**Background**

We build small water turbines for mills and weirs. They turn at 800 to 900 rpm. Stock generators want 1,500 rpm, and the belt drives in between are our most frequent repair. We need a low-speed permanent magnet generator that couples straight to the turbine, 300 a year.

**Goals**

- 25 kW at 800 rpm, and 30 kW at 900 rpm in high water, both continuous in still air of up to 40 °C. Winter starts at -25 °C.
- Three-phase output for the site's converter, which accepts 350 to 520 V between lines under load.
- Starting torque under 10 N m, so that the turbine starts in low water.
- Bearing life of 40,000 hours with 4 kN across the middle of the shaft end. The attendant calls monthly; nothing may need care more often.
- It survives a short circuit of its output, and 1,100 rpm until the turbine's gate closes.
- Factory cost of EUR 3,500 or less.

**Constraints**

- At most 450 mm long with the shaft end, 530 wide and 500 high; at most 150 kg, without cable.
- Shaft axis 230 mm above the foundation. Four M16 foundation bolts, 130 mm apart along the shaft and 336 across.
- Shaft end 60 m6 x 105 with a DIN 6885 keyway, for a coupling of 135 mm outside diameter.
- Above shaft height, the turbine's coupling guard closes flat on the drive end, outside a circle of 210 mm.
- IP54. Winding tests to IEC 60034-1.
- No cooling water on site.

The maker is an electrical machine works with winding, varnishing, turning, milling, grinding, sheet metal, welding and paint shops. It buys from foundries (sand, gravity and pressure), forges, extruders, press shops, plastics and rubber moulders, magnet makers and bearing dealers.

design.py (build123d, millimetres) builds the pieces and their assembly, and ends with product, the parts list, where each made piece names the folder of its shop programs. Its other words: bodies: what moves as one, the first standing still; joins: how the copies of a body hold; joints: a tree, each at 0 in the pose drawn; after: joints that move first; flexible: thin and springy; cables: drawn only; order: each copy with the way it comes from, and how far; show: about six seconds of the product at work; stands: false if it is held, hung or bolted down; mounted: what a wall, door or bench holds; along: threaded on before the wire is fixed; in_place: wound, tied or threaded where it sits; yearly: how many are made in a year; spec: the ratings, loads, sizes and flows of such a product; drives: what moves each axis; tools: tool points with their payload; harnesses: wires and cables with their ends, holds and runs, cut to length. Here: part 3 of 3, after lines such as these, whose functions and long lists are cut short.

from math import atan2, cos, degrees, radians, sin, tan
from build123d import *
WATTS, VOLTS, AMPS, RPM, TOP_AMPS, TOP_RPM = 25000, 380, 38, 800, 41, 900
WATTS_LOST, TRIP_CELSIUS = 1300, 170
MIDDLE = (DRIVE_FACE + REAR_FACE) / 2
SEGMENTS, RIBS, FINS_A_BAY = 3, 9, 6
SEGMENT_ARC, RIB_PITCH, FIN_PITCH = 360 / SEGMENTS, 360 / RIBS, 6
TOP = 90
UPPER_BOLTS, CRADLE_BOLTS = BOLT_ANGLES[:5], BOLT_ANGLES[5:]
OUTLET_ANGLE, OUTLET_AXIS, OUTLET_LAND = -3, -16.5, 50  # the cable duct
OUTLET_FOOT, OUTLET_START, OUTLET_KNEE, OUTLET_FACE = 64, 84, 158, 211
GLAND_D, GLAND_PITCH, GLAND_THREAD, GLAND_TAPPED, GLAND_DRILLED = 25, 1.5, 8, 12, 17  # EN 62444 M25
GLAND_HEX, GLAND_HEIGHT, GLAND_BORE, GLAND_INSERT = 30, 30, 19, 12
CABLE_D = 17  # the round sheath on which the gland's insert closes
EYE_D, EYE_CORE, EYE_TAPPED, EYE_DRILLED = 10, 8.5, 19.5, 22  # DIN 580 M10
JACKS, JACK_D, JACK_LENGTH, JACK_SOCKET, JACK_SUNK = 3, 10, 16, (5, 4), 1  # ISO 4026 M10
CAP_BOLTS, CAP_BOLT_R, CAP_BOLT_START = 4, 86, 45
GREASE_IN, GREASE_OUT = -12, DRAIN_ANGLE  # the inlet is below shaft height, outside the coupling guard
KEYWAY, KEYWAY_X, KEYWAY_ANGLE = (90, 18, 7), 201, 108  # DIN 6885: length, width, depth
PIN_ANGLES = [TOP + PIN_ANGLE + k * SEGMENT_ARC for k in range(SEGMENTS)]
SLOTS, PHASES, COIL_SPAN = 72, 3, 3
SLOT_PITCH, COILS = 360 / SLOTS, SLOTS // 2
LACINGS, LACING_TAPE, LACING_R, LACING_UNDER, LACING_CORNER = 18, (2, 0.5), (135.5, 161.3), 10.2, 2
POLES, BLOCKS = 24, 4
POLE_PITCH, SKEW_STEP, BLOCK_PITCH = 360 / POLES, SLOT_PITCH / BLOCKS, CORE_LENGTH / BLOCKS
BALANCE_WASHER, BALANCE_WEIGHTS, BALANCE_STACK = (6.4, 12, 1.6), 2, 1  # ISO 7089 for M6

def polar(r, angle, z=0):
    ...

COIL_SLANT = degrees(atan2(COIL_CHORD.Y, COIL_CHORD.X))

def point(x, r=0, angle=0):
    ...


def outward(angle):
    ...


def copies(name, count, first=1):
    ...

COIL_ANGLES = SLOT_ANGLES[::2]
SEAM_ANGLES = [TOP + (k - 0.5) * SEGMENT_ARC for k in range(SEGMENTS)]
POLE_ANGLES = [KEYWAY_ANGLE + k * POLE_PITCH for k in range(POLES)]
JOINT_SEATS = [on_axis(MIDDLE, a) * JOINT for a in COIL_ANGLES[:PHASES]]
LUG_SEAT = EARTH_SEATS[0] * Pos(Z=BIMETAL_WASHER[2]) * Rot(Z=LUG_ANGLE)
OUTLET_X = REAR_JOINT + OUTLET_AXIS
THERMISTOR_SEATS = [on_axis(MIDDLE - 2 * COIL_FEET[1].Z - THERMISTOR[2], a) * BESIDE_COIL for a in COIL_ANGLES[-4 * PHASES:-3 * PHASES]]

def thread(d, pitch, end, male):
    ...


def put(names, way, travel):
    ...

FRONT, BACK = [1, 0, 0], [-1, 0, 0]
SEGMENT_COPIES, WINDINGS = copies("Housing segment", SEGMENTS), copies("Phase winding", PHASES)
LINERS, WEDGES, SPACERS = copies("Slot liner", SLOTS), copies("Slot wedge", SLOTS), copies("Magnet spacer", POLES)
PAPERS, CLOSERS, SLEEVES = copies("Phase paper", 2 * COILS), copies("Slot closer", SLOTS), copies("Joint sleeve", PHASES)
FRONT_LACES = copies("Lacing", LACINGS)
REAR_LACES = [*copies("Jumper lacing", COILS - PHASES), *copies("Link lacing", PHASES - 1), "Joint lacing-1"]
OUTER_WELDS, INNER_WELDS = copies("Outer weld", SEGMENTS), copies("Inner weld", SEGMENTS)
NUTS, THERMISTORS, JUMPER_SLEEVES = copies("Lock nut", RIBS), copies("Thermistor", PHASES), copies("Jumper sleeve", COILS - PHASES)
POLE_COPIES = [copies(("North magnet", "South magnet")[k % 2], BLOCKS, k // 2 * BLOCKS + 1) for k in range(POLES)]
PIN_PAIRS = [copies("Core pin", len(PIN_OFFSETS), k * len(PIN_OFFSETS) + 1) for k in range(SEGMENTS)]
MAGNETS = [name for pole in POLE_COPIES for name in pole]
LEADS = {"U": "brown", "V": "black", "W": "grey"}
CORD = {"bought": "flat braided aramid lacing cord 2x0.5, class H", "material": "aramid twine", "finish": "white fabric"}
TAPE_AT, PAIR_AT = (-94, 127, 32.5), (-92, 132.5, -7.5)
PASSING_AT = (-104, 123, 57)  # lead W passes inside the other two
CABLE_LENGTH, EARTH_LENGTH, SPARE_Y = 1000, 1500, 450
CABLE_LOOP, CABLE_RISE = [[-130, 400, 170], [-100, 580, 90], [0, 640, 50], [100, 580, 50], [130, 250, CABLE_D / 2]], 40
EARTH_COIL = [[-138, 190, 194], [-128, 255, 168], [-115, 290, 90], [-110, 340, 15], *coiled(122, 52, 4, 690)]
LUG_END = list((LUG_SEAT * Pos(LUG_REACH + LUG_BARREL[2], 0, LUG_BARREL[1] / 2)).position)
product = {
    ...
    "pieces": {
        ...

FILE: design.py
        "Earth lug": {"bought": "crimp ring lug 10 mm2 for M8, tinned", "material": "copper ETP", "finish": "tin"},
        "Gland": {"bought": f"cable gland M{GLAND_D}x{GLAND_PITCH} IP68 for 13 to 18, with silicone insert and O-ring, 180 C",
                  "material": "brass C360", "finish": "nickel", "grams": 65,
                  "threads": thread(GLAND_D, GLAND_PITCH, -GLAND_THREAD, male=True)},
        "Joint sleeve": {"bought": "silicone heat-shrink sleeve 8/4, 30 long, 200 C", "material": "silicone",
                         "finish": "#b8452c rubber"},
        "Thermistor": {"bought": f"PTC winding thermistor DIN 44082, {TRIP_CELSIUS} C, with polyimide cap and leads",
                       "material": "polyimide film", "finish": "white plastic", "grams": 0.3},
        "Jumper sleeve": {"bought": "silicone-coated glass sleeving 5x0.5, 4 kV, 200 C", "material": "silicone",
                          "finish": "#b8452c rubber"},
        "Star tape": {"bought": "self-fusing silicone insulating tape 12x0.3, 180 C, half-lapped", "material": "silicone",
                      "finish": "#b8452c rubber"},
        **dict.fromkeys(("Lacing", "Jumper lacing", "Link lacing", "Joint lacing"), CORD),
    },
    "bodies": {
        "frame": ["Cradle-1"],
        "rotor": ["Shaft-1", "Rotor key-1", "Hub circlip-1", "Bearing circlip-1", "Rotor hub-1", "Rotor web-1", "Rotor rim-1",
                  *MAGNETS, *SPACERS, "End ring-1", "End ring-2", "Magnet wrap-1", "Drive bearing inner-1", "Rear bearing inner-1",
                  *copies("Balance screw", BALANCE_WEIGHTS), *copies("Balance washer", BALANCE_WEIGHTS * BALANCE_STACK)],
    },
    "joins": [
        # MIG seams, welded right through from inside and outside
        *[[SEGMENT_COPIES[k - 1], SEGMENT_COPIES[k], "weld"] for k in range(SEGMENTS)],
        *[[name, SEGMENT_COPIES[k % SEGMENTS - side], "weld"] for k, name in enumerate(INNER_WELDS + OUTER_WELDS) for side in (0, 1)],
        # One shrink fit in the welded shell, which is heated to 150 C for it and then has 0.6 of play
        *[["Stator core-1", name, "press"] for name in SEGMENT_COPIES],
        # Shell and core are drilled and reamed together for the dowels, which go in wet with sealant
        *[[name, segment, "press"] for pair, segment in zip(PIN_PAIRS, SEGMENT_COPIES) for name in pair],
        # Varnish: the wound stator is dipped and baked whole, with its leads on
        *[[name, "Stator core-1", "glue"] for name in LINERS + WEDGES],
        *[[WINDINGS[k % PHASES], name, "glue"] for k, name in enumerate(LINERS[::2])],
        *[[closer, liner, "glue"] for closer, liner in zip(CLOSERS, LINERS)],
        *[[name, WINDINGS[k % PHASES], "glue"] for k, name in enumerate(PAPERS + JUMPER_SLEEVES)],
        *[[name, winding, "glue"] for name, winding in zip(THERMISTORS, WINDINGS)],
        ["Star tape-1", "Star link-1", "glue"],
        # One cord laces each end of the winding; it is drawn as single loops
        *[[name, WINDINGS[(k * COILS // LACINGS + 1) % PHASES], "tie"] for k, name in enumerate(FRONT_LACES)],
        *[[name, WINDINGS[(k + 1) % PHASES], "tie"] for k, name in enumerate(REAR_LACES)],
        *[[name, sleeve, "tie"] for name, sleeve in zip(REAR_LACES, JUMPER_SLEEVES)],
        # Brazed by torch with CuP 284 (15% silver, no flux), with a chill clamp on each tail; then taped
        *[["Star link-1", name, "solder"] for name in WINDINGS],
        # Shrunk on with hot air
        *[[name, winding, "press"] for name, winding in zip(SLEEVES, WINDINGS)],
        # MAG fillets on both sides of the web, which are not drawn
        ["Rotor web-1", "Rotor hub-1", "weld"],
        ["Rotor web-1", "Rotor rim-1", "weld"],
        # Hub and bearings are warmed and shrunk on
        ["Rotor hub-1", "Shaft-1", "press"],
        ["Drive bearing inner-1", "Shaft-1", "press"],
        ["Rear bearing inner-1", "Shaft-1", "press"],
        # The seal's rubber case is drawn as it is squeezed in its seat
        ["Shaft seal-1", "Outer cap-1", "press"],
        # Toughened, heat-cured epoxy for 180 C; under the magnets, glass beads in it keep the line's thickness against their pull
        *[[name, "Rotor rim-1", "glue"] for name in MAGNETS + SPACERS + copies("End ring", 2)],
        *[["Magnet wrap-1", name, "glue"] for name in copies("End ring", 2)],
    ],
    "joints": [{"name": "rotor", "type": "hinge", "on": "frame", "moves": "rotor", "at": point(MIDDLE), "axis": FRONT}],
    "drives": [{"joint": "rotor", "by": ["Stator core-1", "Rotor rim-1"],
                "rated": 330, "peak": 500, "speed": 6 * TOP_RPM, "brake": False}],
    "tools": [{"on": "Shaft-1", "at": point(KEYWAY_X), "payload_kg": 150}],  # a coupling or an overhung turbine, by estimate
    "stands": False,
    "mounted": ["Cradle-1"],
    # The only supply is the machine's own: three phases in star, 380 V and 38 A (430 V and 41 A at 900 rpm).
    # Cores U, V and W of one round cable start at the windings' tails, and leave for the site's breaker and converter, which
    # stand apart; so does the earth lead, from its screw outside. Its cores T1 and T2 take the three thermistors, in series, to the
    # controller's PTC input (2.5 V), which brakes and parks the turbine when they trip. There is no heater, brake or fan.
    "harnesses": [{
        # The cable's bared cores are brazed to the stator on the bench; then sleeved, laced and dipped with it. Its sheath fills
        # the gaps between the cores and starts inside the grommet, so the gland seals and grips on a solid round.
        # The rear plate slides along the cable once the gland's nut is slack.
        "name": "Leads", "after": "Star tape-1",
        "ends": {
            **{phase: {"on": name, "by": "weld", "at": list(seat.position), "out": list(-seat.z_axis.direction)}
               for phase, name, seat in zip(LEADS, WINDINGS, JOINT_SEATS)},
            **{f"ptc{phase}": {"on": name, "by": "lead", "at": list(seat.position), "out": BACK,
                               "row": list(seat.y_axis.direction), "pitch": 1.5}
               for phase, name, seat in zip(LEADS, THERMISTORS, THERMISTOR_SEATS)},
            "sheath": {"by": "strip", "at": point(OUTLET_X, OUTLET_KNEE, OUTLET_ANGLE), "along": outward(OUTLET_ANGLE)},
            "site": {"by": "open", "at": CABLE_LOOP[-1], "out": outward(CABLE_RISE)}},
        "holds": {
            "tape": {"by": "tape", "on": WINDINGS[1], "at": point(*TAPE_AT), "along": outward(TAPE_AT[2] - 100)},
            "gland": {"by": "Gland-1", "at": point(OUTLET_X, OUTLET_FACE + GLAND_HEIGHT - 6, OUTLET_ANGLE),
                      "along": outward(OUTLET_ANGLE), "after": "Gland-1"},
            "pair": {"by": "tape", "on": WINDINGS[0], "at": point(*PAIR_AT), "along": outward(PAIR_AT[2] + 100)}},
        "runs": [["U", 77, "tape"], ["V", 100, "tape"], ["W", 131, point(*PASSING_AT), "tape"], ["tape", 113, "sheath"],
                 ["ptcU", 85, "pair"], ["ptcV", 65, "pair"], ["ptcW", 30, "pair"], ["pair", 55, "sheath"],
                 ["sheath", 77, "gland", CABLE_LENGTH, *CABLE_LOOP[:-1], "site"]],
        "cables": [{"kind": "3x10+2x0.25 silicone cable 600 V", "d": CABLE_D, "from": "sheath", "to": "site", "cores": [
            *[[phase, str(k), str(k), colour, TOP_AMPS] for k, (phase, colour) in enumerate(LEADS.items(), 1)],
            *[[net, pin, pin, "white 0.25 mm2", 0.01] for net, pin in (("T1", "4"), ("T2", "5"))]]}],
        "wires": [*[[phase, f"{phase}.1", f"sheath.{k + 1}", f"10 mm2 {colour} silicone", TOP_AMPS]
                    for k, (phase, colour) in enumerate(LEADS.items())],
                  *[[net, start, end, "0.25 mm2 white PTFE 600 V", 0.01] for net, start, end in (
                      ("T1", "sheath.4", "ptcU.1"), ("TUV", "ptcU.2", "ptcV.1"),
                      ("TVW", "ptcV.2", "ptcW.1"), ("T2", "ptcW.2", "sheath.5"))]]}, {
        "name": "Earth lead",
        "ends": {"pe": {"on": "Earth screw-1", "drawn": "Earth lug-1", "by": "ring M8", "at": LUG_END,
                        "out": list(LUG_SEAT.x_axis.direction), "row": BACK},
                 "site": {"by": "open", "at": EARTH_COIL[-1], "out": list(polar(1, -60))}},
        "runs": [{"via": ["pe", EARTH_LENGTH, *EARTH_COIL[:-1], "site"], "dressed": True}],
        "wires": [["PE", "pe.1", "site.1", "10 mm2 green-yellow silicone"]]}],
    "order": [
        {"group": "stator", "steps": [
            {"put": ["Stator core-1"]},
            put(LINERS, FRONT, 160),
            *[{"put": [name], "in_place": "wound"} for name in WINDINGS],
            # The sleeves go on the wires as the string of coils is wound
            {"put": JUMPER_SLEEVES, "in_place": "threaded"},
            # Closers are worked in through the slots' mouths, over the loose wires
            {"put": CLOSERS, "in_place": "threaded"},
            put(WEDGES, FRONT, 190),
            put("Star link-1", BACK, 20),
            *[put(PAPERS[k::COILS], outward(a + COIL_SLANT), 70) for k, a in enumerate(COIL_ANGLES)],
            put(THERMISTORS, BACK, 30),
            {"put": ["Star tape-1"], "in_place": "wound"},
            *[put(name, list(-seat.z_axis.direction), 50) for name, seat in zip(SLEEVES, JOINT_SEATS)],
            {"put": FRONT_LACES + REAR_LACES, "in_place": "tied"}]},
        {"group": "rear end", "steps": [{"put": ["Rear plate-1"]}, put("Bearing O-ring-1", FRONT, 30)]},
        {"group": "rotor body", "steps": [
            {"put": ["Rotor hub-1"]},
            put("Rotor web-1", FRONT, 80),
            put("Rotor rim-1", FRONT, 150)]},
        {"group": "drive end", "steps": [
            {"put": ["Drive plate-1"]},
            put("Drive bearing O-ring-1", FRONT, 30),
            put("Cap O-ring-1", FRONT, 10),
            put(copies("Jacking screw", JACKS), FRONT, 30)]},
        {"group": "seal cap", "steps": [{"put": ["Outer cap-1"]}, put("Shaft seal-1", FRONT, 20)]},
        {"group": "rotor", "steps": [
            {"put": ["Shaft-1"]},
            put("Rotor key-1", outward(KEYWAY_ANGLE), 20),
            put("@rotor body", BACK, 210),
            put("Hub circlip-1", BACK, 80),
            # The spacers are set on a dividing head, and a jig lowers each magnet between them against its pull
            *[put(name, outward(a + POLE_PITCH / 2), 20) for name, a in zip(SPACERS, POLE_ANGLES)],
            *[put(pole, outward(a), 30) for pole, a in zip(POLE_COPIES, POLE_ANGLES)],
            put("End ring-1", FRONT, 190),
            put("End ring-2", BACK, 60),
            {"put": ["Magnet wrap-1"], "in_place": "wound"},
            *[put(copies("Balance washer", BALANCE_WEIGHTS, k * BALANCE_WEIGHTS + 1), BACK, 120) for k in range(BALANCE_STACK)],
            put(copies("Balance screw", BALANCE_WEIGHTS), BACK, 140),
            put("Inner cap-1", FRONT, 170),
            put(["Drive bearing inner-1", "Drive bearing outer-1"], FRONT, 160),
            put("Bearing circlip-1", FRONT, 120),
            put(["Rear bearing inner-1", "Rear bearing outer-1"], BACK, 40),
            put("@drive end", FRONT, 160),
            put("@seal cap", FRONT, 120),
            put(copies("Cap washer", CAP_BOLTS), FRONT, 20),
            put(copies("Cap bolt", CAP_BOLTS), FRONT, 70)]},
        {"group": "generator", "steps": [
            # A mandrel holds the segments by their bolt channels. They are drawn at their widest: a narrower one
            # leaves a root gap, which the weld fills.
            {"put": SEGMENT_COPIES[:1]},
            *[put(SEGMENT_COPIES[k], outward(TOP + k * SEGMENT_ARC), 60) for k in range(1, SEGMENTS)],
            *[put(name, outward(a + 180), 30) for name, a in zip(INNER_WELDS, SEAM_ANGLES)],
            *[put(name, outward(a), 30) for name, a in zip(OUTER_WELDS, SEAM_ANGLES)],
            # A guide from a tie channel to a weld groove turns the core so that a tooth stands behind each dowel
            put("@stator", FRONT, 230),
            *[put(pair, outward(a), 50) for pair, a in zip(PIN_PAIRS, PIN_ANGLES)],
            # Plate, grommet and gland are threaded over the cable's free end
            put("@rear end", BACK, 50),
            put("Lead grommet-1", outward(OUTLET_ANGLE), 70),
            put("Gland-1", outward(OUTLET_ANGLE), 30),
            # The shell is strapped down on three posts under the rear plate's milled band. A mandrel 119.9 x 200, screwed to
            # the shaft's tail, is in the rear bearing's seat before the magnets reach the core, and leads the bearing in.
            put("@rotor", FRONT, 250),
            put(copies("Tie bolt", len(UPPER_BOLTS)), FRONT, 280),
            put(NUTS[:len(UPPER_BOLTS)], BACK, 30),
            put("Wave spring-1", BACK, 30),
            put("Rear cap O-ring-1", BACK, 20),
            put("Rear cap-1", BACK, 30),
            put(copies("Rear cap bolt", CAP_BOLTS), BACK, 40)]},
        {"put": ["Cradle-1"]},
        put("@generator", [0, 0, 1], 200),
        put(copies("Cradle tie bolt", len(CRADLE_BOLTS)), FRONT, 300),
        put(NUTS[len(UPPER_BOLTS):], BACK, 30),
        # Plugs, elbows and nipples go in after painting
        put(["Drain plug-1", *copies("Grease elbow", 2)], FRONT, 30),
        put("Grease nipple-1", outward(GREASE_IN), 30),
        put("Grease plug-1", outward(GREASE_OUT), 30),
        put(["Drain plug-2", "Grease nipple-2", "Grease plug-2"], BACK, 30),
        put(copies("Bimetal washer", 2), BACK, 30),
        put("Earth lug-1", BACK, 30),
        put(copies("Earth washer", 2), BACK, 30),
        put(copies("Earth screw", 2), BACK, 40),
    ],
    "show": [{"move": {"rotor": 180}, "seconds": 2}, {"move": {"rotor": 1440}, "seconds": 4, "steady": True}],
    "spec": {"grams": 125000, "volts": VOLTS, "amps": AMPS, "hz": POLES * RPM / 120, "watts": WATTS, "ka": 0.13,
             "watts_lost": WATTS_LOST, "cooling": "IC410", "ip": "IP54",
             "loads": [{"joint": "rotor", "newton_metres": 340},
                       {"on": "Shaft-1", "newtons": 4000, "way": [0, 0, -1], "at": point(KEYWAY_X)}],
             "mates": [["Gland-1", f"gland M{GLAND_D}", point(OUTLET_X, OUTLET_FACE, OUTLET_ANGLE), outward(OUTLET_ANGLE + 180)],
                       ["Shaft-1", "keyed shaft 60"], ["Cradle-1", "foot slots 130 by 336"], ["Earth screw-2", "M8"],
                       ["Drive plate-1", f"M{EYE_D}"], ["Rear plate-1", f"M{EYE_D}"]]},
}
